Subject: 10 L spraying hexacopter for our dealers

Hello,

We build orchard and field sprayers and sell them through farm dealers. Customers with small, wet or steep plots now ask for a spraying drone. Please design us a battery hexacopter that carries 10 L (10 kg) of spray. We expect to sell 300 a year.

It must fly for 10 minutes on one charge with a full tank. All rotors together must be able to lift at least 1.8 times the take-off weight, since our growers have gusty valleys. The dealers' chargers and test gear suit a 44.4 V supply. With batteries and an empty tank it may weigh 17 kg at most.

We need at least 2.8 L/min at 3 bar through standard ISO 8169 flanged tips, and a swath of 3 m when flying 1.5 m above the crop. The filler must be at least 35 mm wide, and reachable without taking off any cover.

It travels in a pickup. Packed, it must fit a floor space of 1.1 by 1.0 m and be no more than 560 mm high. One person should pack it with a single hand tool, and nothing small should come loose to be lost in the grass. On the ground, leave 50 mm under everything but the feet, for stubble. Pilots land hard, so allow three times the full weight on a level landing.

It will work at 0 to 40 °C in dust, spray mist and splashes of pesticide and liquid fertiliser. Batteries are changed at the field edge many times a day. Dealers do the repairs with ordinary keys, and a broken blade or a dead motor should be a quick swap.

Each aircraft, with one set of batteries but no charger, should cost us no more than €3,500 to build. Processes and suppliers are up to you.

Regards,
Product manager, crop sprayers

The designer's answer:

**What 25 kg in the air asks for**

I allow 15 kg for the aircraft with batteries, so it takes off at 25 kg, or 245 N. In hover each rotor gives 41 N. The brief's 1.8 times means 74 N each.

Propeller size settles both flight time and span. I take 610 mm. At about 1.2 N m and 3,900 rpm a rotor needs 1.2 × 408 rad/s = 490 W, and six need 2.9 kW. With losses I budget 3,250 W from the batteries. Ten minutes of that is 542 Wh. Two 22.2 V, 16 Ah packs in series make 44.4 V and hold 710 Wh, so a flight uses 76% of them even if nothing is sprayed. A 560 mm propeller needs about 9% more power for the same lift. A 660 mm one leaves only 43 mm between neighbouring tips on the same arms. With rotors on a 1,407 mm circle, 610 mm leaves 93 mm.

By calculation a propeller gives 89 N for 2.4 N m at 5,600 rpm. The motor windings are rated at 1.5 N m and peak at 3, which covers both points without a reducer. At 170 rpm/V, 5,600 rpm takes 33 V of back voltage, so a sagging pack still reaches it.

**Stacking tank, packs and rotors under 560 mm**

The liquid is 40% of the take-off weight and it disappears in flight, so the tank sits under the middle. From the ground up: outlet elbow from 59 mm, deck at 114, tank to 310, packs to 381, hub from 408, propeller screws to 506. That leaves 54 mm under the limit, so the tank stays long and low. Packs on top of the canopy would be easier to reach, but 3.9 kg would need a frame through its 2 mm plastic, and every opening would have to be sealed against spray. They therefore lie between tank and hub. To change one, you pull its plug, open a strap, lift it over an 18 mm lip and slide it out to the rear. The tank has a nose that carries the filler, with a 40 mm bore, out in front of the canopy.

The hub is two 2 mm aluminium plates, 40 mm apart, with the arm sockets screwed between them. At full thrust an arm brings 90 N × 0.54 m = 49 N m to its socket. Over the plates' 42 mm spacing that is 1.2 kN in each plate, shared by four M3 screws. A single 4 mm plate would take the same moment in bending, at about 510 MPa over the socket's 36 mm width.

Carbon tube and plate are the obvious choice for an aircraft, and here the cost target decides against them. The arm tubes are 30 × 1 mm in 6061 and weigh 0.75 kg for all six arms. Carbon would save about 0.3 kg of 25. At the root peg holes, 511 mm from the rotor, 46 N m gives a nominal 83 MPa even if the socket took none of it. A hole's edge sees about three times the undrilled tube's 72 MPa, or 216 MPa, which is below the 276 MPa yield of 6061-T6. Fatigue there isn't shown: it has to be worked out from the thrust swings in flight, and may call for a thicker tube.

**A fold without play or loose parts**

Each arm turns 112° about a 5 mm stainless steel pin, 330 mm out and 26 mm beside the tube's axis. Folded, the rotors sit 438 mm from the centre and the aircraft covers about 950 by 860 mm.

A plug-in locking pin would be quicker, but it keeps its clearance: 0.1 mm over the 50 mm between pins becomes 0.7 mm at the motor. I use an M5 screw that swings in a bronze barrel. At 2.5 N m it pulls with 2.5 kN and puts at least 4 kN on two ridges, whose middles lie 16 mm above and below the axis. They hold 64 N m against 90 N × 0.374 m = 34 N m. Five turns free the screw, and it stays on the arm.

Folded rotors are also 438 mm from each other, so one-piece 610 mm propellers would clash or reach past the floor space. Each blade therefore pivots 27 mm from the shaft and folds back along the tube. At 5,600 rpm a blade pulls about 2 kN. A steel sleeve carries that, and the bolt inside it only sets the friction.

The leads run inside the arm. Folding draws out 2 × 26 × sin 56° = 43 mm, and loose turns in the outer tube hold 70.

**Motor and controller as one unit**

Controller, motor and mount form a pod that is tried on the bench and plugs in at the hub, so a dealer swaps it whole. The controller lies on a thermal pad on the mount's floor, under a hood with a foam gasket. The motor stands on bosses 5.5 mm above the hood's roof and draws its cooling air through that gap. Four M4 screws clamp through metal spacers, so no plastic sits in the thrust path. Lift goes from the shaft through a clip into the lower of two 8 × 19 × 6 mm bearings. Its 90 N is small beside a static rating of several hundred newtons.

**Spraying from under the side rotors**

A boom would carry the nozzles wider, but it would have to fold too. Stalks under the two side motors put the nozzles 1,443 mm apart and fold with the arms. Two 110-04 tips give 1.6 L/min each at 3 bar, and the bought pump gives 3.5. The hoses climb behind the rear legs and run under the side arms.

**Legs and skids**

Three times the weight is 736 N, or 184 N a leg. The legs splay by 23°, so an untied leg would put 184 N × 167 mm = 31 N m into a 2 mm plate. Cross bars at 103 mm height and the battery tray at 329 tie left and right legs together and take most of that. They also carry the tank.

**Making 300 a year**

At this volume I keep tools for shapes that need them. Blades (3,600 a year, half of each hand) and controller hoods (1,800) are injection moulded in glass-filled nylon, with draft and cored-out roots. The canopy is vacuum-formed ASA, drafted 4°, with routed arm notches. The tank is rotationally moulded HDPE with 14 mm edge radii. Its necks and thread inserts are spin-welded into drilled holes, which are more accurate than moulded ones. Plates, deck, tray and brackets are laser-cut. Fold joints, arm sockets and mounts are milled. The root sockets, fold joints and mounts of the two front arms are anodised red to show the nose. Packs, pump, nozzles, bearings, windings, magnets and flight electronics are bought. The power board and the motor controller boards are our own.

**Putting it together**

The lower plate comes first, with leg sockets, power board and inner arms. Then the outer arms are pinned on, the motor units fitted, their looms drawn through and plugged in, and the upper plate closes the hub. Legs follow, then the tank with its tray from below, then deck, pump and skids. Nozzles, propellers, packs and canopy come last. Two M4 screws free the canopy.

**Check against the brief**

- 10 L: tank sized for it with about 0.7 L of air; to be confirmed by filling.
- 10 minutes: met by calculation in mild weather, using 76% of the packs at 25 kg and 80% at 25.8. Not shown at 0 °C, where the packs give less; if a trial flight falls short, they must be warmed before take-off or hold more.
- 1.8 times lift: met by calculation, 6 × 89 / 245 = 2.2; thrust to be tested.
- 44.4 V: met for the supply, 2 × 22.2 V in series. Whether the dealers' chargers can take these packs, singly or as a pair, is still to be asked.
- 17 kg: not yet certain. I estimated 15 kg, but adding up the pieces gives nearer 15.8, only 7% under the limit, so it must be weighed.
- Height 560 mm: met, 506.
- Floor space 1.1 by 1.0 m: met, about 950 by 860 mm.
- 50 mm ground clearance: met, 59 at the outlet elbow, with the skids counted as feet.
- 2.8 L/min at 3 bar, ISO 8169 tips: to be tested. The two tips pass 3.2 L/min at 3 bar, but the pump's 3.5 L/min isn't stated for that pressure.
- 3 m swath: to be tested. The fans alone would span 5.7 m at 1.5 m, but the downwash reshapes them.
- Filler 35 mm, no cover off: met, 40.
- One tool, nothing loose: met for the fold, with one hex key. Whether one person can bring in all six arms is to be tried. The folded arms have no lock, so a 3.5 m hook-and-loop strap, not in the model yet, is to come with each aircraft. Drawn round the six motor mounts by hand, it holds every arm on its stop.
- Battery change: met, by hand and without tools. How many changes the plugs last must come from their supplier.
- Quick swap of a blade or motor: to be timed. For a blade, four M3 screws and two M5 bolts come out, and a new pair of blades goes in. For a motor unit, the canopy comes off and the loom is drawn out of the arm. Both jobs take only hex keys, and the dealer balances nothing. Two blades whose moments differ by 1% would shake the arm with 10 N in hover. Spare blades therefore come in pairs, trimmed at the tip to within 3 g mm of each other, which costs a second blade per repair. We balance each motor bell by itself, and each blade holder with equal weights in place of its blades, to 1 g mm each. The propeller's 191 g can sit 0.025 mm off centre on the spigot, so 3 + 2 + 4.8 = about 10 g mm remain, or 1.7 N in hover, if both blades swing out straight. Friction on its pivot sleeve can hold a blade askew. In hover a blade pulls about 970 N, and at a friction coefficient of 0.1 on the sleeve's 3.5 mm radius, 27 mm from the shaft, up to 970 × 0.35 / 27 = 13 N of that would shake the arm, or 25 N if both blades stick in opposite senses. Whether the blades settle straighter, and how the aircraft flies with what remains, is to be tested; if it shakes too much, the eye bushes need a lining with less friction.
- Hard landing: to be tested, above all the plate round the leg sockets, once the moment that the ties leave to it has been worked out.
- 0 to 40 °C, splashes, dust and chemicals: to be tested.
- €3,500: not costed, which has to be done before release. Aluminium in place of carbon, laser-cut sheet and few moulds serve it.

Some weak spots remain. A full tank lasts only 3.1 minutes at full flow. The arms must fold together, since each closes fully only when the next has swung 80°. Pulling a battery plug is the only hard power cut, and if a rotor runs on after a fault, someone would have to reach between the blades for it. Before release, even for trial flights, the pilot's transmitter needs a guarded stop switch that blocks all six motor controllers without the flight controller's help or power; a false trip would drop the aircraft, so the link has to be tested for that. This need is missed. The stop's receiver and supply, its line to each controller and what it does when the link fails have to be worked out. The model doesn't have this stop.

design.py (build123d, millimetres) builds the pieces and their assembly, and ends with product, the parts list, where each made piece names the folder of its shop programs. Its other words: bodies: what moves as one, the first standing still; joins: how the copies of a body hold; joints: a tree, each at 0 in the pose drawn; stops: copies that meet at the end of a range; cables: drawn only; order: each copy with the way it comes from, and how far; show: about six seconds of the product at work; carries: the load of its use; yearly: how many are made in a year; spec: the ratings, loads, sizes and flows of such a product; drives: what moves each axis; tools: tool points with their payload; balances: it walks, flies, swims or balances. Part 1 of 3:

FILE: design.py
"""Agricultural spraying hexacopter, 10 L, with folding arms. The nose points to -x."""

from functools import cache
from math import acos, atan2, copysign, cos, degrees, hypot, pi, radians, sin, tan, tau

from build123d import *


# ---------------------------------------------------------------- layout
WHEELBASE = 1407
RADIUS = WHEELBASE / 2
ARM_Z = 430
ARMS = (1, 2, 3, 4, 5, 6)  # clockwise from the front left
RED_ARMS, BLACK_ARMS, SPRAY_ARMS = (1, 2), (3, 4, 5, 6), (3, 6)
CLOCKWISE, ANTICLOCKWISE = (1, 3, 5), (2, 4, 6)
AZIMUTH = {k: 270 - 60 * k for k in ARMS}
ROTOR_ANGLE = {1: 75, 2: 47, 3: -9, 4: 118, 5: 86, 6: 14}
BLADE_LAG = {(1, 0): 5, (1, 1): -4, (2, 0): -5, (2, 1): 6}
SIDES = (-1, 1)
CORNERS = [(sx, sy) for sy in SIDES for sx in SIDES]

# ---------------------------------------------------------------- shop sizes
SHEET = 2
LEAD_IN = 0.5
GLUE_PLAY, PLUG_GRIP = 0.1, 0.02
PITCH = {3: 0.5, 4: 0.7, 5: 0.8}
CLEAR = {3: 3.4, 4: 4.5, 5: 5.5}
CROSS_HOLE = 3.2
BEND_R, BEND_K = 2, 0.38
BEND_LENGTH = pi / 2 * (BEND_R + BEND_K * SHEET)

# ---------------------------------------------------------------- hub
HUB_GAP = 40
HUB_APOTHEM, HUB_CORNER = 164, 178
HUB_FLOOR = ARM_Z - HUB_GAP / 2
HUB_UNDER, HUB_ROOF = HUB_FLOOR - SHEET, HUB_FLOOR + HUB_GAP
HUB_TOP = HUB_ROOF + SHEET
HUB_OPENING = [(-100, 32), (100, 32), (100, 58), (68, 114), (-68, 114), (-100, 58)]
POST_D, POST_CIRCLE, POST_ANGLES = 7, 152, (60, 120, 240, 300)
POST_THREAD, POST_PILOT = 8, 10
BATTERY_SOCKETS = [(122, -24), (122, 24)]
QS8_W, QS8_T, QS8_SCREWS, QS8_PIN = 26, 13, 36, 6  # QS8 panel socket; its pins, from the middle
GROMMET_AT, GROMMET_HOLE = (96, 90), 16  # beside the way on which the packs slide out
LAMP_AT, LAMP_WINDOW = (38, 140), 14
POWER_MODULE_AT, GNSS_AT, RECEIVER_AT, RADIO_AT = (-122, 0), (-118, 0), (72, 0), (124, 0)
DAMPER_T = 3
BOARD_APOTHEM, BOARD_CORNER, BOARD_T = 62, 66, 2
PILLAR_H, PILLAR_CIRCLE, PILLAR_ANGLES = 8, 56, (60, 120, 240, 300)
BOARD_Z = HUB_FLOOR + PILLAR_H
XT60_AT, XT60_PITCH, XT60_HOLE = 54, 7.2, 2.7  # XT60PW board socket: its pins, from the centre
PACK_PADS, PACK_HOLE = [(17, 15), (17, -15)], 4.4  # plus, minus
PUMP_PLUG, MODULE_PLUG = (-8, 26), (-26, 0)

# ---------------------------------------------------------------- canopy
CANOPY_Z, CANOPY_WALL, CANOPY_R, CANOPY_DRAFT = 402, 2, 8, 4
CANOPY_APOTHEM, CANOPY_CORNER = 173, 188
CANOPY_SKIRT, CANOPY_H, CANOPY_BEVEL = 59, 96, 26
NOTCH_W, NOTCH_Z = 37, ARM_Z + 2
CANOPY_SCREW_Z, CANOPY_WASHER = 423, 1
BRACKET_W, BRACKET_H, BRACKET_FOOT, BRACKET_HOLES = 30, 22, 146, (153, 9)
CLINCH_HOLE = 5.4
HUB_SEAL_T, HUB_SEAL_LAND, HUB_SEAL_SQUEEZE = 6, 7, 1.5  # a lip of closed-cell foam against splashes, which the skirt presses on
ARM_SEAL_W, ARM_SEAL_FOOT = 42, 50

# ---------------------------------------------------------------- arms
TUBE_D, TUBE_WALL, TUBE_IN, CABLE_WAY = 30, 1, 45, 24
RIDGE_W, RIDGE_Z, PEG_L, PEG_HOLE = 10, 19, 5, 3.1  # a peg screw's tip fills its hole in the tube and ends flush with the bore
LOOM_D, SLACK_SPAN, SLACK_R, SLACK_TURNS = 11, (400, 632), 8, 4
ROOT_X, ROOT_L, ROOT_W, COLLAR_D, COLLAR_L = 142, 36, 36, 35, 30
ROOT_SHOULDER = 6
ROOT_SCREWS = [(x, y) for x in (6, 30) for y in (-14, 14)]
ROOT_THREAD, ROOT_PILOT, ROOT_PEG = 7.5, 9.5, 51
FOLD_X, FOLD_ANGLE = 330, 112
SLEEVE_D, SLEEVE_L, SLEEVE_PEG = 35, 48, 30
MOUTH_R = (SLEEVE_L - TUBE_IN) / 2  # the leads slide over a full round
LUG_L, LUG_FILLET, PIN_Y, EAR_R, EAR_TIP_R = 16, 3.2, 26, 6, 2.8
FORK_H, SLOT_H, SLOT_Y, TONGUE_H = 22, 11, 17, 10
SLOT_DEPTH = EAR_R * tan(radians(FOLD_ANGLE / 2))  # its floor stops the folded arm
PIN_D, PIN_HEAD, CLIP_T = 5, (8, 1.5), 0.7
BUSH_D, BUSH_BORE, BUSH_L = 7, PIN_D + 0.05, 10.9
FACE_RELIEF, LOCK_Y, LOCK_H, LOCK_SLOT, LOCK_L = 0.4, -24.5, 18, 6, 30
LOCK_SLOT_Y = LOCK_Y - 0.4  # its end stops the screw in line with the arm
LOCK_SEAT, LOCK_SINK, LOCK_WASHER = 10.5, 2, 0.5  # the head lies in a recess, so a slack screw can't swing out
BARREL_X, BARREL_D = -8.5, 10
INNER_START = ROOT_X + ROOT_SHOULDER
INNER_L = FOLD_X - SLEEVE_L + TUBE_IN - INNER_START
OUTER_START = FOLD_X + SLEEVE_L - TUBE_IN

# ---------------------------------------------------------------- motor mount: x from the shaft, z from the arm's axis
MOUNT_START, POD_START, POD_END = -90, -42, 42
MOUNT_D, MOUNT_BORE, MOUNT_WAY, MOUNT_PEG = 37, TUBE_D + 0.1, 20, -60
POD_PLAN = [(POD_START, 21), (-18, 26), (14, 26), (POD_END, 16)]  # half; widest under the motor, tapering to collar and nose
POD_FLANK_R, POD_NOSE_R, POD_TAIL_R = 30, 10, 5
MOUNT_UNDER, MOUNT_FLOOR, MOUNT_RIM, KEEL_END = -15, -9, 1.5, -18  # a hull with 45 degree flanks, whose keel rises from the collar
PINCH_EAR_Y, PINCH_EAR_H, PINCH_FILLET = -26, 12, 5.2
PINCH_SCREWS, PINCH_SEAT = [(-84, -21.8), (-72, -21.8)], 6
SLIT, SLIT_SAW, SLIT_END = 1.5, 50, (-71, -38)
OUTER_L = RADIUS + MOUNT_START + TUBE_IN - OUTER_START
MOTOR_SCREWS = [(x, side * y) for x, y in ((20, 17), (-20, 19)) for side in SIDES]  # they follow the taper, so the motor fits one way only
MOTOR_SEAT_D, MOTOR_SEAT_Z = 8, -11
HOUSING_GASKET_T, HOUSING_FOOT = 3, MOUNT_FLOOR + 2  # foam, squeezed by a third
HOUSING_ROOF, HOUSING_TOP = 13.5, 19  # the motor stands on bosses and draws its air in over the roof
HOUSING_WALL, HOUSING_R, HOUSING_DRAFT, BOSS_DRAFT = 2, 3, 1.5, 0.6
HOUSING_NOSE = [(32, HOUSING_ROOF), (POD_END, 2)]
BOSS_D, BOSS_BORE, BOSS_ROOT, STAND_D, STAND_ROOT, PILOT_RING_D, PILOT_RING_DRAIN = 9.2, 7, 0.6, 10.4, 0.8, 27.6, 4
SPACER_D, SPACER_BORE = 6, 4.2  # the motor screws clamp through metal, which sets the gasket's squeeze
LOOM_Z, LOOM_HOLE, LOOM_LEADS = 2, 14, [(2.8, -1.6, 4.5), (-2.8, -1.6, 4.5), (0, 3.2, 3)]  # plus, minus, signal: across, up, diameter
PHASE_X, PHASE_HOLE, PHASE_LEADS = 23, 10, [(-2.4, 0, 3), (1.2, 2.1, 3), (1.2, -2.1, 3)]
ESC_INSET, ESC_T, ESC_R, ESC_NOTCH, PAD_T = 3.2, 1.6, 4, 10.4, 0.5
ESC_SCREWS = [(-32.5, -14.6), (30, 11.6)]
ESC_Z = MOUNT_FLOOR + PAD_T
ESC_SUPPLY, ESC_SIGNAL = [(-24, 8.4), (-24, 0.4)], (30, -10.9)  # plus, minus; signal header
ESC_PHASES = [(x, 0.9) for x in (-16, -2, 12)]

# ---------------------------------------------------------------- motor, inside
BASE_D, BASE_TOP, POST_OD, STATOR_SEAT, POST_TOP, PILOT_Z = 68, 25, 24, 27, 45.5, 17
BASE_WINDOW = (16.5, 30, 52, 3.2)  # inner and outer radius, degrees, corner radius
BEARING_ID, BEARING_OD, BEARING_W, BEARING_SHOULDER = 8, 19, 6, 16.5  # ball bearing 698, stainless, rubber-sealed (2RS), clearance C3
BEARING_SEAT = BEARING_OD - 0.02  # P7: the unbalance runs round the outer rings, and they stay tight to 105 C
SHAFT_JOURNAL = BEARING_ID - 0.01  # g5: the shaft slides in, and the wave spring sets the bearings against each other
STATOR_D, STATOR_Z, STATOR_H, COIL_OVERHANG, SLOTS = 62, 28.5, 15, 2.5, 24
AIR_GAP, YOKE_ID, YOKE_OD, RING_Z, RING_H, POLES = 0.4, 67, 70, 28, 16, 28
BELL_D, BELL_Z, BELL_UNDER, BELL_TOP = 74, 27, 47, 52
FAN_CHANNELS, FAN_VANE, FAN_TOP, FAN_SPAN, FAN_CORNER = 8, 3, 50, (16.5, 34), 3.2  # vanes under the bell's top draw air through the coils
FAN_EXIT_H, FAN_EXIT_D, FAN_EXIT_AT = 4, 25, 42.5
SEAT_D, SEAT_Z, SPIGOT_D, SPIGOT_Z = 32, 52.5, 14, 56
SHAFT_END, SHAFT_HEAD, SHAFT_PRESS, SHAFT_GROOVE = 14.5, (11, 1.5), 0.04, 6
PROP_SCREWS = [(sx * 8.5, sy * 7.5) for sx, sy in CORNERS]

# ---------------------------------------------------------------- propeller, 24 x 8 inch
PROP_D, PIVOT_X, BLADE_FOLD = 610, 27, 95
EYE_R, ROOT_T, WASHER_T, WASHER_D, WASHER_HOLE = 13, 10, 0.5, 22, 7.25
HOLDER_T, HOLDER_CAP_T = 6, 3
PIVOT_D, PIVOT_BORE, PIVOT_SINK = 7, 5.1, 1  # a sleeve carries the blade's 2 kN of pull, the bolt only sets the friction
EYE_BUSH_D, EYE_BUSH_BORE = 15, PIVOT_D + 0.05  # knurled and moulded in; the eye round it bears 49 MPa at full speed
POCKET_SPAN, POCKET_WALL, POCKET_R, POCKET_DRAFT = (2, 28), (2.5, 3.5), 1, 2  # cores the shank out from below; walls to bush and side
POCKET_SWEEP_R = 8  # leads the blade's pull and lift into the side walls without a notch
HOLDER_H = HOLDER_T + ROOT_T + 2 * WASHER_T
BLOCK_X = PIVOT_X - EYE_R * tan(radians(BLADE_FOLD / 2))  # its corners stop the folded blade
BLADE_Z = SEAT_Z + HOLDER_T + WASHER_T + ROOT_T / 2
BLADE_ROWS = [  # from the pivot, leading edge, trailing edge, pitch angle, thickness, nose land, tail land; arch over the chord
    (16, EYE_R, -EYE_R, 0, ROOT_T, ROOT_T, ROOT_T, 0),
    (28, 13.2, -17, 7, 6.2, 4.8, 4.2, 0),
    (43, 14, -27, 15, 4.8, 2.2, 1.4, 0),
    (62, 15.5, -35, 19, 4.4, 1.5, 1.0, 0.3),
    (95, 17, -34, 15.5, 4.1, 1.4, 0.9, 0.6),
    (134, 17.5, -29.5, 12, 3.7, 1.3, 0.9, 0.6),
    (174, 17, -24.5, 9.5, 3.2, 1.2, 0.9, 0.5),
    (214, 14.5, -19, 8, 2.7, 1.1, 0.9, 0.4),
    (232, 12.7, -17, 7.5, 2.5, 1.1, 0.9, 0.4),
    (249, 10.5, -14.5, 7, 2.2, 1.0, 0.9, 0.3),
    (265, 7.5, -11.8, 6.7, 1.9, 1.0, 0.9, 0.2),
    (PROP_D / 2 - PIVOT_X, 4, -9, 6.5, 1.6, 1.0, 0.9, 0.2),
]
AIRFOIL = [(0, 0), (0.08, 0.55), (0.3, 1), (0.6, 0.76), (0.82, 0.39), (1, 0)]  # share of chord, share of camber

# ---------------------------------------------------------------- landing gear
LEG_D, LEG_WALL, LEG_X, SPLAY = 18, 1, 65, 23
SKID_Y, SKID_L, SKID_WALL, FOAM_D, FOAM_L, PLUG_HEAD = 262, 532, 1.5, 30, 172, 4
SKID_Z = FOAM_D / 2
LEG_TOP_Y = SKID_Y - (HUB_UNDER - SKID_Z) * tan(radians(SPLAY))
LEG_SPAN = (HUB_UNDER - SKID_Z) / cos(radians(SPLAY))
SOCKET_D, SOCKET_SLEEVE, SOCKET_L, SOCKET_SOLID, SOCKET_BOLT = 28, 23, 52, 18, 38
SOCKET_SCREWS = [(0, 7), (-6.5, -4), (6.5, -4)]  # in the plane of the hub plate
SOCKET_THREAD, SOCKET_PILOT = 7.5, 10
TEE_D, TEE_L, TEE_BOSS, TEE_H, TEE_BOLT = 24, 28, 23, 42, 28
LEG_L = LEG_SPAN - SOCKET_SOLID - TEE_D / 2
CLAMP_D, CLAMP_L, CLAMP_LUG_T, CLAMP_LUG_END, CLAMP_LUG_HOLE = 23, 24, 8, 28, 21
CLAMP_EAR_T, CLAMP_EAR_END, CLAMP_SCREW, CLAMP_SLIT, CLAMP_BORE = 11, -19, -15, 2, LEG_D + 0.04
LOWER_BOLT_Z, UPPER_BOLT_Z = 103, 329
BAR_SIDE, BAR_WALL, BAR_TOP, BAR_END = 20, 2, 114, 7.5
BAR_X = LEG_X + CLAMP_LUG_T / 2
BAR_HEELS = {side: side * LEG_X - CLAMP_LUG_T / 2 for side in SIDES}  # front, rear: each lies on the front of its lugs, its flange forward
BAR_GAUGE = 11  # from the heel to the row of holes
DECK_Z = BAR_TOP + SHEET
DECK_FRONT, DECK_REAR = BAR_HEELS[-1] - BAR_SIDE, BAR_HEELS[1] - BAR_WALL
DECK_PLAN = [(DECK_REAR, 72), (DECK_FRONT, 72), (DECK_FRONT, -188), (-56, -188), (-40, -204), (DECK_REAR, -204)]
DECK_BOLT_X = {side: heel - BAR_GAUGE for side, heel in BAR_HEELS.items()}
DECK_BOLTS = [(-1, -176), (-1, -66), (-1, 60), (1, 60), (1, -176), (1, -66)]  # bar, y; the last one holds the cable clip
P_CLIP_Y, P_CLIP_Z, P_CLIP_T = -78, 6.5, 1.5
DECK_WINDOWS, DECK_WINDOW = [(x, y) for x in (-40, 14) for y in (-44, 44)], (42, 34, 8)  # length, width, corner
SIDE_WINDOW_AT, SIDE_WINDOW = (23, -165), (34, 58, 6)  # between the pump and the rear bar

# ---------------------------------------------------------------- tank and batteries
TANK_H, TANK_WALL, TANK_R, TANK_DRAFT = 194, 3, 14, 1.5
TANK_Y, FLUTE_W, FLUTE_DEPTH = 108, 44, 6  # an upright flute behind each leg
TANK_FLUTES = [(sx * LEG_X + u * FLUTE_W / 2, TANK_Y - FLUTE_DEPTH * (u == 0)) for sx in (1, -1) for u in (1, 0, -1)]
TANK_PLAN = [(118, 90), (100, TANK_Y), *TANK_FLUTES, (-112, TANK_Y), (-140, 87), (-148, 70), (-236, 14)]  # inside the edge radius; half, from the rear
TANK_SIDE = [(130, 200), (130, 82), (62, 14), (-62, 14), (-116, 70), (-240, 178), (-240, 200)]
TANK_FRONT = [(118, 200), (118, 82), (48, 14)]
FILLER_X, FILLER_D, FILLER_PITCH, FILLER_H, FILLER_BORE = -210, 50, 4, 20, 40  # round thread GL 50 to DIN 168
SUMP_D, SUMP_PITCH, SUMP_H, SUMP_BORE = 32, 4, 22, 22  # round thread GL 32 to DIN 168
FILLER_FLANGE, FILLER_HOLE, SUMP_FLANGE, SUMP_HOLE, NECK_FLANGE_T, NECK_PLAIN = 52, 46, 38, 28, 2, 4  # both necks are spin-welded in
GASKET_T, GASKET_SQUEEZE = 2, 0.3
CAP_D, CAP_H, CAP_TOP, VENT_D, CAP_FLUTES = 58, 22, 3, 6, 24
OUTLET_D, OUTLET_H, OUTLET_FLOOR = 40, 27, 10
OUTLET_PORT, OUTLET_PORT_PITCH, OUTLET_STUD = 13.16, 1.337, 9  # Rp 1/4 port; the elbow seals in its taper thread
INSERTS, INSERT_HOLE, INSERT_L = [(sx * 40, sy * 92) for sx, sy in CORNERS], 12, 10  # blind, spin-welded into holes that one jig drills
INSERT_FLANGE_D, INSERT_FLANGE, INSERT_THREAD = 20, 2, 9
TRAY_HOLE = 4.8  # ISO 273 coarse, since the tank grows with the heat
TRAY_Z = DECK_Z + TANK_H + INSERT_FLANGE
TRAY_PLAN = [(118, 84), (110, 92), (-102, 92), (-102, 116), (-122, 108), (-146, 70)]
TRAY_WING, TAB_START, TAB_H = 112, 96, 23
PACK_L, PACK_W, PACK_H, PACK_R, PACK_X, PACK_PAD, PACK_PLAY = 190, 76, 65, 3, -14, 1.5, 0.5
STRAP_Y, STRAP_W, STRAP_T = 46, 20, 2
LIP_W, LIP_H, LIP_BAR, LIP_SLOT = 36, 18, 6, 4  # lips stop the packs on all sides; those at the ends hold the straps
LIP_GAP, LIP_WINDOW = 2, 70  # each lip is bent up out of a window under the packs
LIP_PAD_H = LIP_H - BEND_R - SHEET
LIP_REACH = PACK_L / 2 + STRAP_T + PACK_PLAY + SHEET
END_LIPS = [Location((PACK_X + sx * LIP_REACH, sy * STRAP_Y, 0), (0, 0, 90 + 90 * sx)) for sx, sy in CORNERS]  # outer face; x looks inward
SIDE_LIPS = [Location((PACK_X, sy * (PACK_W + PACK_PLAY + PACK_PAD + SHEET), 0), (0, 0, -90 * sy)) for sy in SIDES]

# ---------------------------------------------------------------- pump and fittings
HOSE_D, MAIN_HOSE_D, ARM_CLIPS, LEG_CLIPS, LEG_CLIP_TURN = 8, 12, (470, 580), (230,), 50
PUMP_AT, PUMP_AXIS_Z, PUMP_FEET = (-44, -146), 23, [(sx * 17, y) for sx in SIDES for y in (4, 32)]
PUMP_MOTOR_D, PUMP_MOTOR, PUMP_HEAD = 40, (-4, 42), (-40, -4)
PUMP_PORT_X, PUMP_PORTS, PUMP_PORT_END = 33, ((-11, MAIN_HOSE_D), (-31, HOSE_D)), -8  # inlet, outlet: elbows that point down through the deck
FLOWMETER_AT, FLOWMETER_SCREWS, FLOW_Z, FLOW_PORT = (-8, -92), (-20, 20), 14, 26  # under the deck
SPLITTER_AT, SPLITTER_PORT = (DECK_BOLT_X[1], FLOWMETER_AT[1]), 20  # inside the rear bar, in line with the flowmeter
SENSOR_AT = (-44, 0)

# ---------------------------------------------------------------- nozzles: z from the arm's axis
STALK_X, STALK_D, STALK_WALL, STALK_L = 18, 16, 1, 156
FLANGE_D, FLANGE_T, FLANGE_PCD, STALK_SLEEVE, STALK_IN, STALK_BOLT = 32, 4, 26, 20, 24, 12
STALK_TOP = MOUNT_UNDER - FLANGE_T
NOZZLE_Z = STALK_TOP - STALK_L
NOZZLE_D, NOZZLE_BODY, NOZZLE_L, NOZZLE_THREAD, NOZZLE_PITCH = 22, 32, 46, 18, 1.5
NOZZLE_BORE, NOZZLE_BORE_DEPTH, NOZZLE_WAY = 10, 22, 5
NOZZLE_PORT_Z, NOZZLE_FLAT, NOZZLE_FLAT_L = -14, 8, 23  # the port starts on a flat, so its thread has a wall all round
NOZZLE_PILOT, NOZZLE_PILOT_DEPTH = 8.8, 10.5
NOZZLE_PORT, NOZZLE_PORT_PITCH, NOZZLE_STUD = 9.73, 0.907, 6.5  # Rp 1/8 port; the elbow seals in its taper thread
TIP_FLANGE, TIP_FLANGE_T, SIEVE_FLANGE_T = 15, 2.4, 1.2  # flanged ISO 8169 spray tip
TIP_SHOULDER, TIP_HOLE = 12.3, 12.7  # its shoulder, and the cap's hole for it
NOZZLE_STACK = 2 * (GASKET_T - GASKET_SQUEEZE) + SIEVE_FLANGE_T + TIP_FLANGE_T
NOZZLE_CAP_D, NOZZLE_CAP_HUB, NOZZLE_CAP_H, NOZZLE_CAP_RIM, NOZZLE_CAP_FLOOR = 42, 25, 21, 7, 2.5


# ---------------------------------------------------------------- helpers
def polar(r, angle):
    return r * cos(radians(angle)), r * sin(radians(angle))


def facing(point, way):
    """A place at the point whose z looks the given way."""
    return Location(Plane(origin=point, z_dir=way))


def rod(start, way, d, length, mode=Mode.ADD):
    with Locations(facing(start, way)):
        Cylinder(d / 2, length, align=(Align.CENTER, Align.CENTER, Align.MIN), mode=mode)


def drill(start, way, d, depth):
    rod(start, way, d, depth, Mode.SUBTRACT)


def tap(start, way, d, thread, pilot):
    drill(start, way, d, thread)
    drill(start, way, d - PITCH[d], pilot)


def lead_in(mouth, way, d):
    with Locations(facing(mouth, way)):
        Cone(d / 2 + LEAD_IN, d / 2, LEAD_IN, align=(Align.CENTER, Align.CENTER, Align.MIN), mode=Mode.SUBTRACT)


def tube_seat(mouth, way, d, depth):
    drill(mouth, way, d, depth)
    lead_in(mouth, way, d)


def block(xs, ys, zs, mode=Mode.ADD):
    with Locations((xs[0], ys[0], zs[0])):
        Box(xs[1] - xs[0], ys[1] - ys[0], zs[1] - zs[0], align=Align.MIN, mode=mode)


def half_section(outside, inside=()):
    """Half the section of a turned piece; both lists hold (diameter, z) from the top down."""
    inside = inside or [(0, outside[0][1]), (0, outside[-1][1])]
    with BuildSketch(Plane.XZ) as section:
        Polygon(*[(d / 2, z) for d, z in [*outside, *reversed(inside)]], align=None)
    return section.sketch


def ring_section(outer, inner, z0, z1):
    return half_section([(outer, z1), (outer, z0)], [(inner, z1), (inner, z0)])


def both_sides(half):
    """A closed outline from its half on the +y side."""
    return [*half, *[(x, -y) for x, y in reversed(half)]]


def cut_hexagon(apothem, corner):
    """A hexagon whose corners point along the arms and are cut off at the given radius."""
    half = (apothem - corner * cos(radians(30))) / sin(radians(30))
    return [(corner * cos(a) - s * half * sin(a), corner * sin(a) + s * half * cos(a))
            for a in (radians(30 + 60 * k) for k in range(6)) for s in SIDES]


def on_arm(k, x, y):
    a = radians(AZIMUTH[k])
    return x * cos(a) - y * sin(a), x * sin(a) + y * cos(a)


X, Y, Z = Vector(1, 0, 0), Vector(0, 1, 0), Vector(0, 0, 1)
FLANGE_SCREWS = [polar(FLANGE_PCD / 2, 120 * k) for k in range(3)]
POSTS = [polar(POST_CIRCLE, a) for a in POST_ANGLES]
PILLARS = [polar(PILLAR_CIRCLE, a) for a in PILLAR_ANGLES]
PLATE_SCREWS = [on_arm(k, ROOT_X + x, y) for k in ARMS for x, y in ROOT_SCREWS]
LEG_SCREWS = [(sx * LEG_X + x, sy * (LEG_TOP_Y - y)) for sx, sy in CORNERS for x, y in SOCKET_SCREWS]
BRACKET_SCREWS = [(sx * BRACKET_HOLES[0], sy * BRACKET_HOLES[1]) for sx, sy in CORNERS]
BATTERY_SOCKET_SCREWS = [(x, y + s * QS8_SCREWS / 2) for x, y in BATTERY_SOCKETS for s in SIDES]
PUMP_SCREWS = [(PUMP_AT[0] + x, PUMP_AT[1] + y) for x, y in PUMP_FEET]
FITTING_SCREWS = [*[(FLOWMETER_AT[0], FLOWMETER_AT[1] + y) for y in FLOWMETER_SCREWS], SPLITTER_AT]


def clamp_station(bolt_z):
    """How far down the leg a clamp sits whose lug hole is at this height."""
    return (HUB_UNDER - bolt_z - CLAMP_LUG_HOLE * sin(radians(SPLAY))) / cos(radians(SPLAY))


def clamp_bolt_y(bolt_z):
    return LEG_TOP_Y + clamp_station(bolt_z) * sin(radians(SPLAY)) - CLAMP_LUG_HOLE * cos(radians(SPLAY))


def canopy_apothem(z):
    return CANOPY_APOTHEM - (z - CANOPY_Z) * tan(radians(CANOPY_DRAFT))


# ================================================================ hub
@cache
def make_lower_plate():
    with BuildPart() as plate:
        with BuildSketch():
            Polygon(*cut_hexagon(HUB_APOTHEM, HUB_CORNER), align=None)
            fillet(vertices(), 4)
            with Locations(*PLATE_SCREWS, *POSTS, *PILLARS, *BRACKET_SCREWS, *BATTERY_SOCKET_SCREWS):
                Circle(CLEAR[3] / 2, mode=Mode.SUBTRACT)
            with Locations(*LEG_SCREWS):
                Circle(CLEAR[4] / 2, mode=Mode.SUBTRACT)
            with Locations(*BATTERY_SOCKETS):
                RectangleRounded(QS8_T + 0.6, QS8_W + 0.6, 1, mode=Mode.SUBTRACT)
            with Locations(GROMMET_AT):
                Circle(GROMMET_HOLE / 2, mode=Mode.SUBTRACT)
            with Locations(LAMP_AT):
                Circle(LAMP_WINDOW / 2, mode=Mode.SUBTRACT)
        extrude(amount=SHEET)
    return plate.part


@cache
def make_upper_plate():
    with BuildPart() as plate:
        with BuildSketch():
            Polygon(*cut_hexagon(HUB_APOTHEM, HUB_CORNER), align=None)
            for side in SIDES:
                Polygon(*[(side * x, side * y) for x, y in HUB_OPENING], align=None, mode=Mode.SUBTRACT)
            fillet(vertices(), 4)
            with Locations(*PLATE_SCREWS, *POSTS):
                Circle(CLEAR[3] / 2, mode=Mode.SUBTRACT)
        extrude(amount=SHEET)
    return plate.part


POST_OUTSIDE = [(POST_D - 0.6, HUB_GAP), (POST_D, HUB_GAP - 0.3), (POST_D, 0.3), (POST_D - 0.6, 0)]


@cache
def make_hub_post():
    with BuildPart() as post:
        revolve(half_section(POST_OUTSIDE), Axis.Z)
        tap((0, 0, 0), Z, 3, POST_THREAD, POST_PILOT)
        tap((0, 0, HUB_GAP), -Z, 3, POST_THREAD, POST_PILOT)
    return post.part


@cache
def make_power_board():
    with BuildPart() as board:
        with BuildSketch():
            Polygon(*[(y, x) for x, y in cut_hexagon(BOARD_APOTHEM, BOARD_CORNER)][::-1], align=None)
            with Locations(*PILLARS):
                Circle(CROSS_HOLE / 2, mode=Mode.SUBTRACT)
            with Locations(*PACK_PADS):
                Circle(PACK_HOLE / 2, mode=Mode.SUBTRACT)
            with Locations(*[on_arm(k, XT60_AT, side * XT60_PITCH / 2) for k in ARMS for side in SIDES]):
                Circle(XT60_HOLE / 2, mode=Mode.SUBTRACT)
        extrude(amount=BOARD_T)
    return board.part


@cache
def canopy_skin(wall=0):
    """The faceted dome, less a wall; it runs on below the rim."""
    lean, below = tan(radians(CANOPY_DRAFT)), 30
    inset = CANOPY_R / cos(radians(CANOPY_DRAFT))
    levels = [(-below, inset - below * lean), (CANOPY_SKIRT, inset + CANOPY_SKIRT * lean),
              (CANOPY_H - CANOPY_R, inset + CANOPY_SKIRT * lean + CANOPY_BEVEL)]
    with BuildPart() as skin:
        for z, less in levels:
            with BuildSketch(Plane.XY.offset(z)):
                Polygon(*cut_hexagon(CANOPY_APOTHEM - less, CANOPY_CORNER - less), align=None)
        loft(ruled=True)
        offset(amount=CANOPY_R - wall, kind=Kind.ARC)
    return skin.part


CANOPY_HOLES = [(Vector(s * canopy_apothem(CANOPY_SCREW_Z), 0, CANOPY_SCREW_Z - CANOPY_Z),
                 Vector(s * cos(radians(CANOPY_DRAFT)), 0, sin(radians(CANOPY_DRAFT)))) for s in SIDES]


@cache
def make_canopy():
    with BuildPart() as canopy:
        add(canopy_skin())
        add(canopy_skin(CANOPY_WALL), mode=Mode.SUBTRACT)
        split(bisect_by=Plane.XY, keep=Keep.TOP)
        for k in ARMS:
            with BuildSketch(Plane.YZ.rotated((0, 0, AZIMUTH[k])).offset(CANOPY_CORNER - 20)):
                SlotCenterToCenter(2 * (NOTCH_Z - CANOPY_Z), NOTCH_W, rotation=90)
            extrude(amount=30, mode=Mode.SUBTRACT)
        for point, out in CANOPY_HOLES:
            drill(point + out, -out, CLEAR[4], 2 * CANOPY_WALL)
    return canopy.part


def angle_section(foot, corner, lean, height, plane):
    """Sheet that lies on z = 0 from x = foot, and turns up at x = corner, leaning back."""
    a = radians(lean)
    top = (corner - height * sin(a), height * cos(a))
    heel = (corner - SHEET * tan(a) - SHEET / cos(a), SHEET)
    with BuildSketch(plane) as section:
        Polygon((foot, 0), (corner, 0), top, (top[0] - SHEET * cos(a), top[1] - SHEET * sin(a)), heel, (foot, SHEET), align=None)
        fillet(vertices().sort_by_distance((corner, 0, 0))[0], BEND_R + SHEET)
        fillet(vertices().sort_by_distance((*heel, 0))[0], BEND_R)
    return section.sketch


BRACKET_CORNER = canopy_apothem(HUB_FLOOR) - CANOPY_WALL / cos(radians(CANOPY_DRAFT))
BRACKET_NUT = CANOPY_HOLES[1][0] + Z * (CANOPY_Z - HUB_FLOOR) - CANOPY_HOLES[1][1] * (CANOPY_WALL + SHEET)


@cache
def make_canopy_bracket():
    with BuildPart() as bracket:
        extrude(angle_section(BRACKET_FOOT, BRACKET_CORNER, CANOPY_DRAFT, BRACKET_H, Plane.XZ), BRACKET_W / 2, both=True)
        for side in SIDES:
            drill((BRACKET_HOLES[0], side * BRACKET_HOLES[1], 0), Z, CLEAR[3], SHEET)
        drill(BRACKET_NUT - CANOPY_HOLES[1][1], CANOPY_HOLES[1][1], CLINCH_HOLE, 2 * SHEET)
    return bracket.part


@cache
def make_hub_seal():  # stuck under the rim of the lower plate
    less = CANOPY_WALL - HUB_SEAL_SQUEEZE
    with BuildPart() as seal:
        with BuildSketch():
            Polygon(*cut_hexagon(CANOPY_APOTHEM - less, CANOPY_CORNER - less), align=None)
            Polygon(*cut_hexagon(HUB_APOTHEM - HUB_SEAL_LAND, HUB_CORNER - HUB_SEAL_LAND), align=None, mode=Mode.SUBTRACT)
            fillet(vertices(), CANOPY_R - less)
            with Locations(*PLATE_SCREWS):
                Circle(3.5, mode=Mode.SUBTRACT)
        extrude(amount=HUB_SEAL_T)
    return seal.part


@cache
def make_arm_seal():  # stuck on the root socket, it closes the canopy's notch from inside
    rise, foot = NOTCH_Z - ARM_Z, HUB_UNDER - ARM_Z
    with BuildPart() as seal:
        with BuildSketch():
            with BuildLine():
                Polyline((-ARM_SEAL_W / 2, rise), (-ARM_SEAL_FOOT / 2, foot), (ARM_SEAL_FOOT / 2, foot), (ARM_SEAL_W / 2, rise))
                CenterArc((0, rise), ARM_SEAL_W / 2, 0, 180)
            make_face()
            add(ridged(COLLAR_D), mode=Mode.SUBTRACT)
        extrude(amount=HUB_SEAL_T)
    return seal.part


# ================================================================ arms
def ridged(d):
    """The section of a sleeve round an arm tube, which rises to a flat ridge above and below for the peg screws."""
    half = RIDGE_W / 2
    u, v = polar(d / 2, degrees(atan2(RIDGE_Z, half) - acos(d / 2 / hypot(half, RIDGE_Z))))
    with BuildSketch() as section:
        with BuildLine():
            for s in SIDES:
                Polyline((-s * u, s * v), (-s * half, s * RIDGE_Z), (s * half, s * RIDGE_Z), (s * u, s * v))
                ThreePointArc((s * u, s * v), (s * d / 2, 0), (s * u, -s * v))
        make_face()
    return section.sketch


def peg_threads(x):
    drill((x, 0, RIDGE_Z), -Z, 3, 2 * RIDGE_Z)


@cache
def make_root_socket():
    with BuildPart() as socket:
        block((0, ROOT_L), (-ROOT_W / 2, ROOT_W / 2), (-HUB_GAP / 2, HUB_GAP / 2))
        with BuildSketch(Plane.YZ.offset(ROOT_L)):
            add(ridged(COLLAR_D))
        extrude(amount=COLLAR_L)
        chamfer(edges().group_by(Axis.X)[-1], LEAD_IN)
        tube_seat((ROOT_L + COLLAR_L, 0, 0), -X, TUBE_D + GLUE_PLAY, ROOT_L + COLLAR_L - ROOT_SHOULDER)
        drill((0, 0, 0), X, CABLE_WAY, ROOT_SHOULDER)
        lead_in((0, 0, 0), X, CABLE_WAY)
        peg_threads(ROOT_PEG)
        for side in SIDES:
            for x, y in ROOT_SCREWS:
                tap((x, y, side * HUB_GAP / 2), Z * -side, 3, ROOT_THREAD, ROOT_PILOT)
    return socket.part


def drilled_tube(d, wall, length, holes, hole_d=CROSS_HOLE):
    """A tube along z from 0, with cross holes (z, direction)."""
    with BuildPart() as tube:
        revolve(ring_section(d, d - 2 * wall, 0, length), Axis.Z)
        for z, way in holes:
            drill(Z * z - way * d, way, hole_d, 2 * d)
    return tube.part


PEGS = (ROOT_X + ROOT_PEG, FOLD_X - SLEEVE_PEG, FOLD_X + SLEEVE_PEG, RADIUS + MOUNT_PEG)  # in one plane, so they set the rotor upright
INNER_HOLES = [(x - INNER_START, X) for x in PEGS[:2]]
OUTER_HOLES = [(x - OUTER_START, X) for x in PEGS[2:]]


@cache
def make_inner_tube():
    return drilled_tube(TUBE_D, TUBE_WALL, INNER_L, INNER_HOLES, PEG_HOLE)


@cache
def make_outer_tube():
    return drilled_tube(TUBE_D, TUBE_WALL, OUTER_L, OUTER_HOLES, PEG_HOLE)


def fold_flange(lug_h):
    """The face of a fold joint: the sleeve with a lug on each side, one for the pin and one for the lock."""
    with BuildSketch(Plane.YZ) as flange:
        add(ridged(SLEEVE_D))
        Rectangle(PIN_Y + EAR_R, lug_h, align=(Align.MIN, Align.CENTER))
        Rectangle(PIN_Y + EAR_R, LOCK_H, align=(Align.MAX, Align.CENTER))
        fillet([v for v in vertices() if abs(hypot(v.X, v.Y) - SLEEVE_D / 2) < 0.01 and 1 < abs(v.Y) < FORK_H / 2 + 0.01], LUG_FILLET)
    return flange.sketch


def fold_ear():
    """The nose round the pin, which stands beyond the face."""
    inner = PIN_Y - EAR_R
    with BuildSketch() as ear:
        with BuildLine():
            Polyline((0, PIN_Y + EAR_R), (-EAR_R, PIN_Y + EAR_R), (-EAR_R, inner), (EAR_R - EAR_TIP_R, inner))
            RadiusArc((EAR_R - EAR_TIP_R, inner), (EAR_R, inner + EAR_TIP_R), -EAR_TIP_R)
            Line((EAR_R, inner + EAR_TIP_R), (EAR_R, PIN_Y))
            RadiusArc((EAR_R, PIN_Y), (0, PIN_Y + EAR_R), -EAR_R)
        make_face()
    return ear.sketch


def fold_half(lug_h):
    """Sleeve, flange and ear, with the face at x = 0 and the sleeve toward -x."""
    with BuildPart() as half:
        with BuildSketch(Plane.YZ.offset(-SLEEVE_L)):
            add(ridged(SLEEVE_D))
        extrude(amount=SLEEVE_L - LUG_L)
        chamfer(edges().group_by(Axis.X)[0], LEAD_IN)
        extrude(fold_flange(lug_h), LUG_L, dir=-X)
        extrude(fold_ear(), lug_h / 2, dir=Z, both=True)
        tube_seat((-SLEEVE_L, 0, 0), X, TUBE_D + GLUE_PLAY, TUBE_IN)
        drill((0, 0, 0), -X, CABLE_WAY + 2 * MOUTH_R, SLEEVE_L)
        with Locations(facing((-MOUTH_R, 0, 0), X)):
            Torus(CABLE_WAY / 2 + MOUTH_R, MOUTH_R)
        with BuildSketch(Plane.YZ), Locations((LOCK_SLOT_Y - EAR_R, 0)):
            SlotCenterToCenter(2 * EAR_R, LOCK_SLOT)
        extrude(amount=-LUG_L, mode=Mode.SUBTRACT)
        peg_threads(-SLEEVE_PEG)
    return half.part


@cache
def make_fold_fork():
    with BuildPart() as fork:
        add(fold_half(FORK_H))
        for span in ((-PIN_Y - EAR_R, -RIDGE_W / 2), (RIDGE_W / 2, PIN_Y - EAR_R)):
            block((-FACE_RELIEF, 0), span, (-RIDGE_Z, RIDGE_Z), Mode.SUBTRACT)
        with BuildSketch(Plane.YZ.offset(-SLOT_DEPTH)):
            with Locations((SLOT_Y + PIN_Y / 2, 0)):
                RectangleRounded(PIN_Y, SLOT_H, LUG_FILLET)
        extrude(amount=SLOT_DEPTH + EAR_R, mode=Mode.SUBTRACT)
        drill((0, PIN_Y, FORK_H / 2), -Z, PIN_D, FORK_H)
        drill((BARREL_X, LOCK_Y, LOCK_H / 2), -Z, BARREL_D, LOCK_H)
    return fork.part


@cache
def make_fold_tongue():
    with BuildPart() as tongue:
        add(fold_half(TONGUE_H).mirror(Plane.YZ))
        drill((0, PIN_Y, TONGUE_H / 2), -Z, BUSH_D, TONGUE_H)
        drill((LUG_L, LOCK_Y, 0), -X, LOCK_SEAT, LOCK_SINK)
    return tongue.part


PIN_SHANK, PIN_GROOVE = PIN_D - 0.04, 4  # groove for a DIN 6799 clip
PIN_RELIEF = 4.6
PIN_OUTSIDE = [(PIN_HEAD[0] - 1, PIN_HEAD[1]), (PIN_HEAD[0], PIN_HEAD[1] - 0.5), (PIN_HEAD[0], 0), (PIN_RELIEF, 0), (PIN_RELIEF, -1), (PIN_SHANK, -1),
               (PIN_SHANK, -FORK_H), (PIN_GROOVE, -FORK_H), (PIN_GROOVE, -FORK_H - 0.8), (PIN_SHANK, -FORK_H - 0.8),
               (PIN_SHANK, -FORK_H - 2), (PIN_SHANK - 1, -FORK_H - 2.5)]


@cache
def make_fold_pin():
    with BuildPart() as pin:
        revolve(half_section(PIN_OUTSIDE), Axis.Z)
    return pin.part


BUSH_OUTSIDE = [(BUSH_D - 0.3, BUSH_L / 2), (BUSH_D + 0.04, BUSH_L / 2 - 0.4), (BUSH_D + 0.04, 0.4 - BUSH_L / 2), (BUSH_D - 0.3, -BUSH_L / 2)]


@cache
def make_fold_bush():
    with BuildPart() as bush:
        revolve(half_section(BUSH_OUTSIDE), Axis.Z)
        drill((0, 0, BUSH_L / 2), -Z, BUSH_BORE, BUSH_L)
    return bush.part


BARREL_OUTSIDE = [(BARREL_D - 1.05, LOCK_H / 2), (BARREL_D - 0.05, LOCK_H / 2 - LEAD_IN), (BARREL_D - 0.05, LEAD_IN - LOCK_H / 2), (BARREL_D - 1.05, -LOCK_H / 2)]


@cache
def make_lock_barrel():  # the lock screw's nut, which turns in the fork
    with BuildPart() as barrel:
        revolve(half_section(BARREL_OUTSIDE), Axis.Z)
        drill((BARREL_D / 2, 0, 0), -X, 5, BARREL_D)
    return barrel.part


# ================================================================ drive
def pod_plan(tail_r=0, inset=0):
    """The pod seen from above, less a margin."""
    with BuildSketch() as plan:
        Polygon(*both_sides(POD_PLAN)[::-1], align=None)
        fillet([v for v in vertices() if POD_START < v.X < POD_END], POD_FLANK_R)
        fillet(vertices().group_by(Axis.X)[-1], POD_NOSE_R)
        if tail_r:
            fillet(vertices().group_by(Axis.X)[0], tail_r)
        if inset:
            offset(amount=-inset)
    return plan.sketch


def mount_collar():
    with BuildSketch(Plane.YZ.offset(MOUNT_START)) as collar:
        add(ridged(MOUNT_D))
        Rectangle(-PINCH_EAR_Y, PINCH_EAR_H, align=(Align.MAX, Align.CENTER))
        fillet([v for v in vertices() if abs(hypot(v.X, v.Y) - MOUNT_D / 2) < 0.01 and 1 < abs(v.Y) < PINCH_EAR_H], PINCH_FILLET)
        fillet(vertices().group_by(Axis.X)[0], 1.5)
    return collar.sketch


@cache
def make_motor_mount():
    with BuildPart() as mount:
        extrude(Pos(0, 0, -RIDGE_Z) * pod_plan(), RIDGE_Z + MOUNT_FLOOR)
        chamfer(edges().group_by(Axis.Z)[0].sort_by(Axis.X)[1:], RIDGE_Z + MOUNT_FLOOR - MOUNT_RIM)
        with BuildSketch(Plane.XZ):
            Polygon((POD_START, -RIDGE_Z), (POD_END, -RIDGE_Z), (POD_END, MOUNT_UNDER), (KEEL_END, MOUNT_UNDER), align=None)
        extrude(amount=MOUNT_D, both=True, mode=Mode.SUBTRACT)
        extrude(mount_collar(), POD_START - MOUNT_START, dir=X)
        tube_seat((MOUNT_START, 0, 0), X, MOUNT_BORE, TUBE_IN)
        peg_threads(MOUNT_PEG)
        drill((MOUNT_START, 0, LOOM_Z), X, MOUNT_WAY, POD_START - MOUNT_START)
        with BuildSketch():
            with Locations((SLIT_END[0] - SLIT_SAW / 2, SLIT_END[1])):
                SlotCenterToCenter(SLIT_SAW, SLIT_SAW)
        extrude(amount=SLIT / 2, both=True, mode=Mode.SUBTRACT)
        for x, y in PINCH_SCREWS:
            drill((x, y, PINCH_EAR_H / 2), Z, PINCH_SEAT, MOUNT_D)
            drill((x, y, 0), Z, CLEAR[3], PINCH_EAR_H)
            drill((x, y, 0), -Z, 3, PINCH_EAR_H)
        for x, y in MOTOR_SCREWS:
            drill((x, y, MOUNT_FLOOR), -Z, CLEAR[4], MOUNT_D)
            drill((x, y, MOTOR_SEAT_Z), -Z, MOTOR_SEAT_D, MOUNT_D)
        for x, y in [*ESC_SCREWS, *[(STALK_X + x, y) for x, y in FLANGE_SCREWS]]:
            drill((x, y, MOUNT_FLOOR), -Z, 3, MOUNT_D)
    return mount.part


@cache
def housing_skin(wall=0):
    """The drafted hood with its sloping nose, less a wall."""
    (x0, z0), (x1, z1) = HOUSING_NOSE
    slope = Vector(z0 - z1, 0, x1 - x0).normalized()
    with BuildPart() as skin:
        with BuildSketch(Plane.XY.offset(HOUSING_FOOT)):
            add(pod_plan(POD_TAIL_R, wall))
        extrude(amount=HOUSING_ROOF - HOUSING_FOOT - wall, taper=HOUSING_DRAFT)
        split(bisect_by=Plane(origin=Vector(x0, 0, z0) - slope * wall, z_dir=slope), keep=Keep.BOTTOM)
        fillet([e for e in edges() if e.bounding_box().min.Z > HOUSING_FOOT + 1], HOUSING_R - wall)
    return skin.part


def pilot_ring():
    """It centres the motor's post; its roots are rounded, and two gaps drain it."""
    inner, outer, root = POST_OD / 2, PILOT_RING_D / 2, HOUSING_WALL / 2
    lean = (HOUSING_TOP - HOUSING_ROOF) * tan(radians(HOUSING_DRAFT))
    with BuildPart() as ring:
        with BuildSketch(Plane.XZ):
            Polygon((inner, HOUSING_ROOF), (outer, HOUSING_ROOF), (outer - lean, HOUSING_TOP), (inner + lean, HOUSING_TOP), align=None)
            with Locations(((inner + outer) / 2, HOUSING_ROOF)):
                Rectangle(outer - inner + 3 * root, root, align=(Align.CENTER, Align.MAX))
            fillet([v for v in vertices() if abs(v.Y - HOUSING_ROOF) < 0.01 and inner - 0.01 < v.X < outer + 0.01], root)
        revolve(axis=Axis.Z)
        with BuildSketch(Plane.XY.offset(HOUSING_ROOF)):
            Rectangle(PILOT_RING_DRAIN, 2 * PILOT_RING_D)
        extrude(amount=HOUSING_TOP - HOUSING_ROOF, taper=-HOUSING_DRAFT, mode=Mode.SUBTRACT)
    return ring.part


LOOM_WALL = POD_START + (LOOM_Z - HOUSING_FOOT) * tan(radians(HOUSING_DRAFT))


def boss_plan(width):
    """A U round each motor screw, which runs on into the wall."""
    with BuildSketch(Plane.XY.offset(HOUSING_FOOT)) as plan:
        with Locations(*[(x, y + copysign(BOSS_D / 2, y)) for x, y in MOTOR_SCREWS]):
            SlotCenterToCenter(BOSS_D, width, rotation=90)
    return plan.sketch


@cache
def housing_room():
    """The hollow under the hood; a rib walls each motor screw off from the controller."""
    with BuildPart() as room:
        add(housing_skin(HOUSING_WALL))
        extrude(boss_plan(BOSS_D), HOUSING_ROOF - HOUSING_FOOT, taper=-BOSS_DRAFT, mode=Mode.SUBTRACT)
        fillet([e for e in edges(Select.NEW) if e.bounding_box().max.Z > HOUSING_FOOT + 1], BOSS_ROOT)
        add(extrude(boss_plan(BOSS_BORE), HOUSING_ROOF - HOUSING_FOOT, taper=BOSS_DRAFT, mode=Mode.PRIVATE) & housing_skin(HOUSING_WALL))
    return room.part


@cache
def make_controller_housing():  # closed all round: a gasket under its rim, a grommet where leads pass
    stand = HOUSING_TOP - HOUSING_ROOF
    with BuildPart() as housing:
        add(housing_skin())
        with BuildSketch(Plane.XY.offset(HOUSING_ROOF - HOUSING_WALL)):
            with Locations(*MOTOR_SCREWS):
                Circle(STAND_D / 2)
        extrude(amount=stand + HOUSING_WALL, taper=HOUSING_DRAFT)
        fillet(edges(Select.NEW), STAND_ROOT)
        add(pilot_ring())
        add(housing_room(), mode=Mode.SUBTRACT)
        with BuildSketch(Plane.XY.offset(HOUSING_ROOF - HOUSING_R)):
            with Locations(*MOTOR_SCREWS):
                Circle(SPACER_D / 2 + 0.15)
        extrude(amount=stand + HOUSING_R, taper=-BOSS_DRAFT, mode=Mode.SUBTRACT)
        with BuildSketch(Plane.YZ.offset(POD_START)), Locations((0, LOOM_Z)):
            Circle(LOOM_HOLE / 2)
        extrude(amount=2 * HOUSING_WALL, mode=Mode.SUBTRACT)
        drill((PHASE_X, 0, HOUSING_ROOF), -Z, PHASE_HOLE, HOUSING_WALL)
    return housing.part


def controller_outline():
    with BuildSketch() as outline:
        add(pod_plan(POD_TAIL_R, ESC_INSET))
        with Locations(*[(x, y + copysign(ESC_NOTCH / 2, y)) for x, y in MOTOR_SCREWS]):
            RectangleRounded(ESC_NOTCH, 2 * ESC_NOTCH, ESC_R, mode=Mode.SUBTRACT)
        with Locations(*ESC_SCREWS):
            Circle(CROSS_HOLE / 2, mode=Mode.SUBTRACT)
    return outline.sketch


@cache
def make_controller_board():
    with BuildPart() as board:
        extrude(controller_outline(), ESC_T)
    return board.part


@cache
def make_thermal_pad():
    with BuildPart() as pad:
        extrude(controller_outline(), PAD_T)
    return pad.part


@cache
def make_housing_gasket():
    with BuildPart() as gasket:
        with BuildSketch():
            add(pod_plan(POD_TAIL_R))
            add(Face(controller_outline().face().outer_wire().offset_2d(0.5)), mode=Mode.SUBTRACT)
            with Locations(*MOTOR_SCREWS):
                Circle(SPACER_D / 2, mode=Mode.SUBTRACT)
        extrude(amount=HOUSING_GASKET_T)
    return gasket.part

BASE_OUTSIDE = [(POST_OD - 1.05, POST_TOP), (POST_OD - 0.05, POST_TOP - LEAD_IN), (POST_OD - 0.05, STATOR_Z), (STATOR_SEAT, STATOR_Z),
                (STATOR_SEAT, BASE_TOP), (BASE_D - 1, BASE_TOP), (BASE_D, BASE_TOP - LEAD_IN), (BASE_D, HOUSING_TOP + LEAD_IN),
                (BASE_D - 1, HOUSING_TOP), (POST_OD, HOUSING_TOP), (POST_OD, PILOT_Z + LEAD_IN), (POST_OD - 1, PILOT_Z)]
BASE_INSIDE = [(BEARING_SEAT + 0.8, POST_TOP), (BEARING_SEAT, POST_TOP - 0.4), (BEARING_SEAT, POST_TOP - BEARING_W),
               (BEARING_SHOULDER, POST_TOP - BEARING_W), (BEARING_SHOULDER, PILOT_Z + BEARING_W),
               (BEARING_SEAT, PILOT_Z + BEARING_W), (BEARING_SEAT, PILOT_Z + 0.4), (BEARING_SEAT + 0.8, PILOT_Z)]


def base_window():
    inner, outer, span, corner = BASE_WINDOW
    with BuildSketch(Plane.XY.offset(HOUSING_TOP)) as window:
        Circle(outer)
        Circle(inner, mode=Mode.SUBTRACT)
        Polygon((0, 0), polar(2 * outer, -span / 2), polar(2 * outer, span / 2), align=None, mode=Mode.INTERSECT)
        fillet(vertices(), corner)
    return window.sketch


@cache
def make_motor_base():
    with BuildPart() as base:
        revolve(half_section(BASE_OUTSIDE, BASE_INSIDE), Axis.Z)
        for k in range(4):
            extrude(base_window().rotate(Axis.Z, 90 * k), BASE_TOP - HOUSING_TOP, mode=Mode.SUBTRACT)
        for x, y in MOTOR_SCREWS:
            drill((x, y, HOUSING_TOP), Z, 4, BASE_TOP - HOUSING_TOP)
    return base.part


BELL_OUTSIDE = [(SPIGOT_D - 1.05, SPIGOT_Z), (SPIGOT_D - 0.05, SPIGOT_Z - LEAD_IN), (SPIGOT_D - 0.05, SEAT_Z), (SEAT_D, SEAT_Z),
                (SEAT_D + 1, BELL_TOP), (BELL_D - 2, BELL_TOP), (BELL_D, BELL_TOP - 1), (BELL_D, BELL_Z + 0.4), (BELL_D - 0.8, BELL_Z)]
BELL_INSIDE = [(BEARING_ID, SPIGOT_Z), (BEARING_ID, BELL_UNDER), (YOKE_OD - 1.5, BELL_UNDER), (YOKE_OD - 1.5, RING_Z + RING_H),
               (YOKE_OD + 0.06, RING_Z + RING_H), (YOKE_OD + 0.06, BELL_Z + 0.4), (YOKE_OD + 0.86, BELL_Z)]


def fan_channel():
    """The room between two vanes."""
    (inner, outer), half = FAN_SPAN, 180 / FAN_CHANNELS
    with BuildSketch(Plane.XY.offset(BELL_UNDER)) as channel:
        Circle(outer)
        Circle(inner, mode=Mode.SUBTRACT)
        with Locations((FAN_VANE / 2 / sin(radians(half)), 0)):
            Polygon((0, 0), polar(2 * outer, -half), polar(2 * outer, half), align=None, mode=Mode.INTERSECT)
        fillet(vertices(), FAN_CORNER)
    return channel.sketch


@cache
def make_motor_bell():
    with BuildPart() as bell:
        revolve(half_section(BELL_OUTSIDE, BELL_INSIDE), Axis.Z)
        for k in range(FAN_CHANNELS):
            extrude(fan_channel().rotate(Axis.Z, 360 * k / FAN_CHANNELS), FAN_TOP - BELL_UNDER, mode=Mode.SUBTRACT)
        with Locations((0, 0, FAN_TOP - FAN_EXIT_H / 2)), PolarLocations(FAN_EXIT_AT, FAN_CHANNELS):
            Cylinder(FAN_EXIT_D / 2, FAN_EXIT_H, mode=Mode.SUBTRACT)
        for x, y in PROP_SCREWS:
            drill((x, y, SEAT_Z), -Z, 3, SEAT_Z - BELL_UNDER)
    return bell.part


SHAFT_OUTSIDE = [(SHAFT_HEAD[0] - 0.8, SPIGOT_Z + SHAFT_HEAD[1]), (SHAFT_HEAD[0], SPIGOT_Z + SHAFT_HEAD[1] - 0.4), (SHAFT_HEAD[0], SPIGOT_Z),
                 (7.6, SPIGOT_Z), (7.6, SPIGOT_Z - 1), (BEARING_ID + SHAFT_PRESS, SPIGOT_Z - 1), (BEARING_ID + SHAFT_PRESS, BELL_UNDER),
                 (SHAFT_JOURNAL, BELL_UNDER), (SHAFT_JOURNAL, PILOT_Z), (SHAFT_GROOVE, PILOT_Z), (SHAFT_GROOVE, PILOT_Z - 0.75),
                 (SHAFT_JOURNAL, PILOT_Z - 0.75), (SHAFT_JOURNAL, SHAFT_END + LEAD_IN), (SHAFT_JOURNAL - 1, SHAFT_END)]


@cache
def make_motor_shaft():
    with BuildPart() as shaft:
        revolve(half_section(SHAFT_OUTSIDE), Axis.Z)
    return shaft.part


@cache
def make_stator():
    """Laminated core with a coil on each tooth."""
    root, shoe, tooth = 20, STATOR_D / 2 - 1.5, 2.4
    with BuildPart() as stator:
        with BuildSketch(Plane.XY.offset(STATOR_Z)):
            Circle(STATOR_D / 2)
            with PolarLocations(root, SLOTS, 180 / SLOTS):
                Rectangle(STATOR_D, 1.2, align=(Align.MIN, Align.CENTER), mode=Mode.SUBTRACT)
            Circle(POST_OD / 2, mode=Mode.SUBTRACT)
        extrude(amount=STATOR_H)
        with BuildSketch(Plane.XY.offset(STATOR_Z - COIL_OVERHANG)):
            with PolarLocations(root + 0.5, SLOTS):
                Rectangle(shoe - root - 0.5, tooth + 1.6, align=(Align.MIN, Align.CENTER))
        extrude(amount=STATOR_H + 2 * COIL_OVERHANG)
    return stator.part


@cache
def make_magnet_ring():
    with BuildPart() as ring:
        with BuildSketch(Plane.XY.offset(RING_Z)):
            Circle(YOKE_ID / 2)
            with PolarLocations(YOKE_ID / 2, POLES):
                Rectangle(8, 1.4, mode=Mode.SUBTRACT)
            with BuildSketch(mode=Mode.ADD):
                Circle(YOKE_OD / 2)
                Circle(YOKE_ID / 2 - 0.2, mode=Mode.SUBTRACT)
            Circle(STATOR_D / 2 + AIR_GAP, mode=Mode.SUBTRACT)
        extrude(amount=RING_H)
    return ring.part


def holder_plan():
    with BuildSketch() as plan:
        SlotCenterToCenter(2 * PIVOT_X, 2 * EYE_R)
        with Locations(*PROP_SCREWS):
            Circle(CLEAR[3] / 2, mode=Mode.SUBTRACT)
    return plan.sketch


@cache
def make_blade_holder():
    with BuildPart() as holder:
        extrude(holder_plan(), HOLDER_H)
        for side in SIDES:
            block(sorted((side * BLOCK_X, side * 2 * PIVOT_X)), (-EYE_R, EYE_R), (HOLDER_T, HOLDER_H), Mode.SUBTRACT)
            drill((side * PIVOT_X, 0, 0), Z, 5, HOLDER_T)
            drill((side * PIVOT_X, 0, HOLDER_T), -Z, PIVOT_D, PIVOT_SINK)
        tube_seat((0, 0, 0), Z, SPIGOT_D, HOLDER_H)
    return holder.part


def cap_plate(pivot_hole):
    with BuildPart() as cap:
        extrude(holder_plan(), HOLDER_CAP_T)
        for x in (-PIVOT_X, 0, PIVOT_X):
            drill((x, 0, 0), Z, pivot_hole if x else 8, HOLDER_CAP_T)
    return cap.part


@cache
def make_holder_cap():
    return cap_plate(PIVOT_D)


PIVOT_L, PIVOT_FIT = PIVOT_SINK + HOLDER_H - HOLDER_T + HOLDER_CAP_T - 0.5, PIVOT_D - 0.06
PIVOT_OUTSIDE = [(PIVOT_FIT - 0.6, PIVOT_L), (PIVOT_FIT, PIVOT_L - 0.3), (PIVOT_FIT, 0)]


@cache
def make_pivot_sleeve():
    with BuildPart() as sleeve:
        revolve(half_section(PIVOT_OUTSIDE), Axis.Z)
        drill((0, 0, 0), Z, PIVOT_BORE, PIVOT_L)
    return sleeve.part


EYE_BUSH_OUTSIDE = [(EYE_BUSH_D, ROOT_T / 2), (EYE_BUSH_D, -ROOT_T / 2)]


@cache
def make_eye_bush():
    with BuildPart() as bush:
        revolve(half_section(EYE_BUSH_OUTSIDE), Axis.Z)
        drill((0, 0, ROOT_T / 2), -Z, EYE_BUSH_BORE, ROOT_T)
    return bush.part
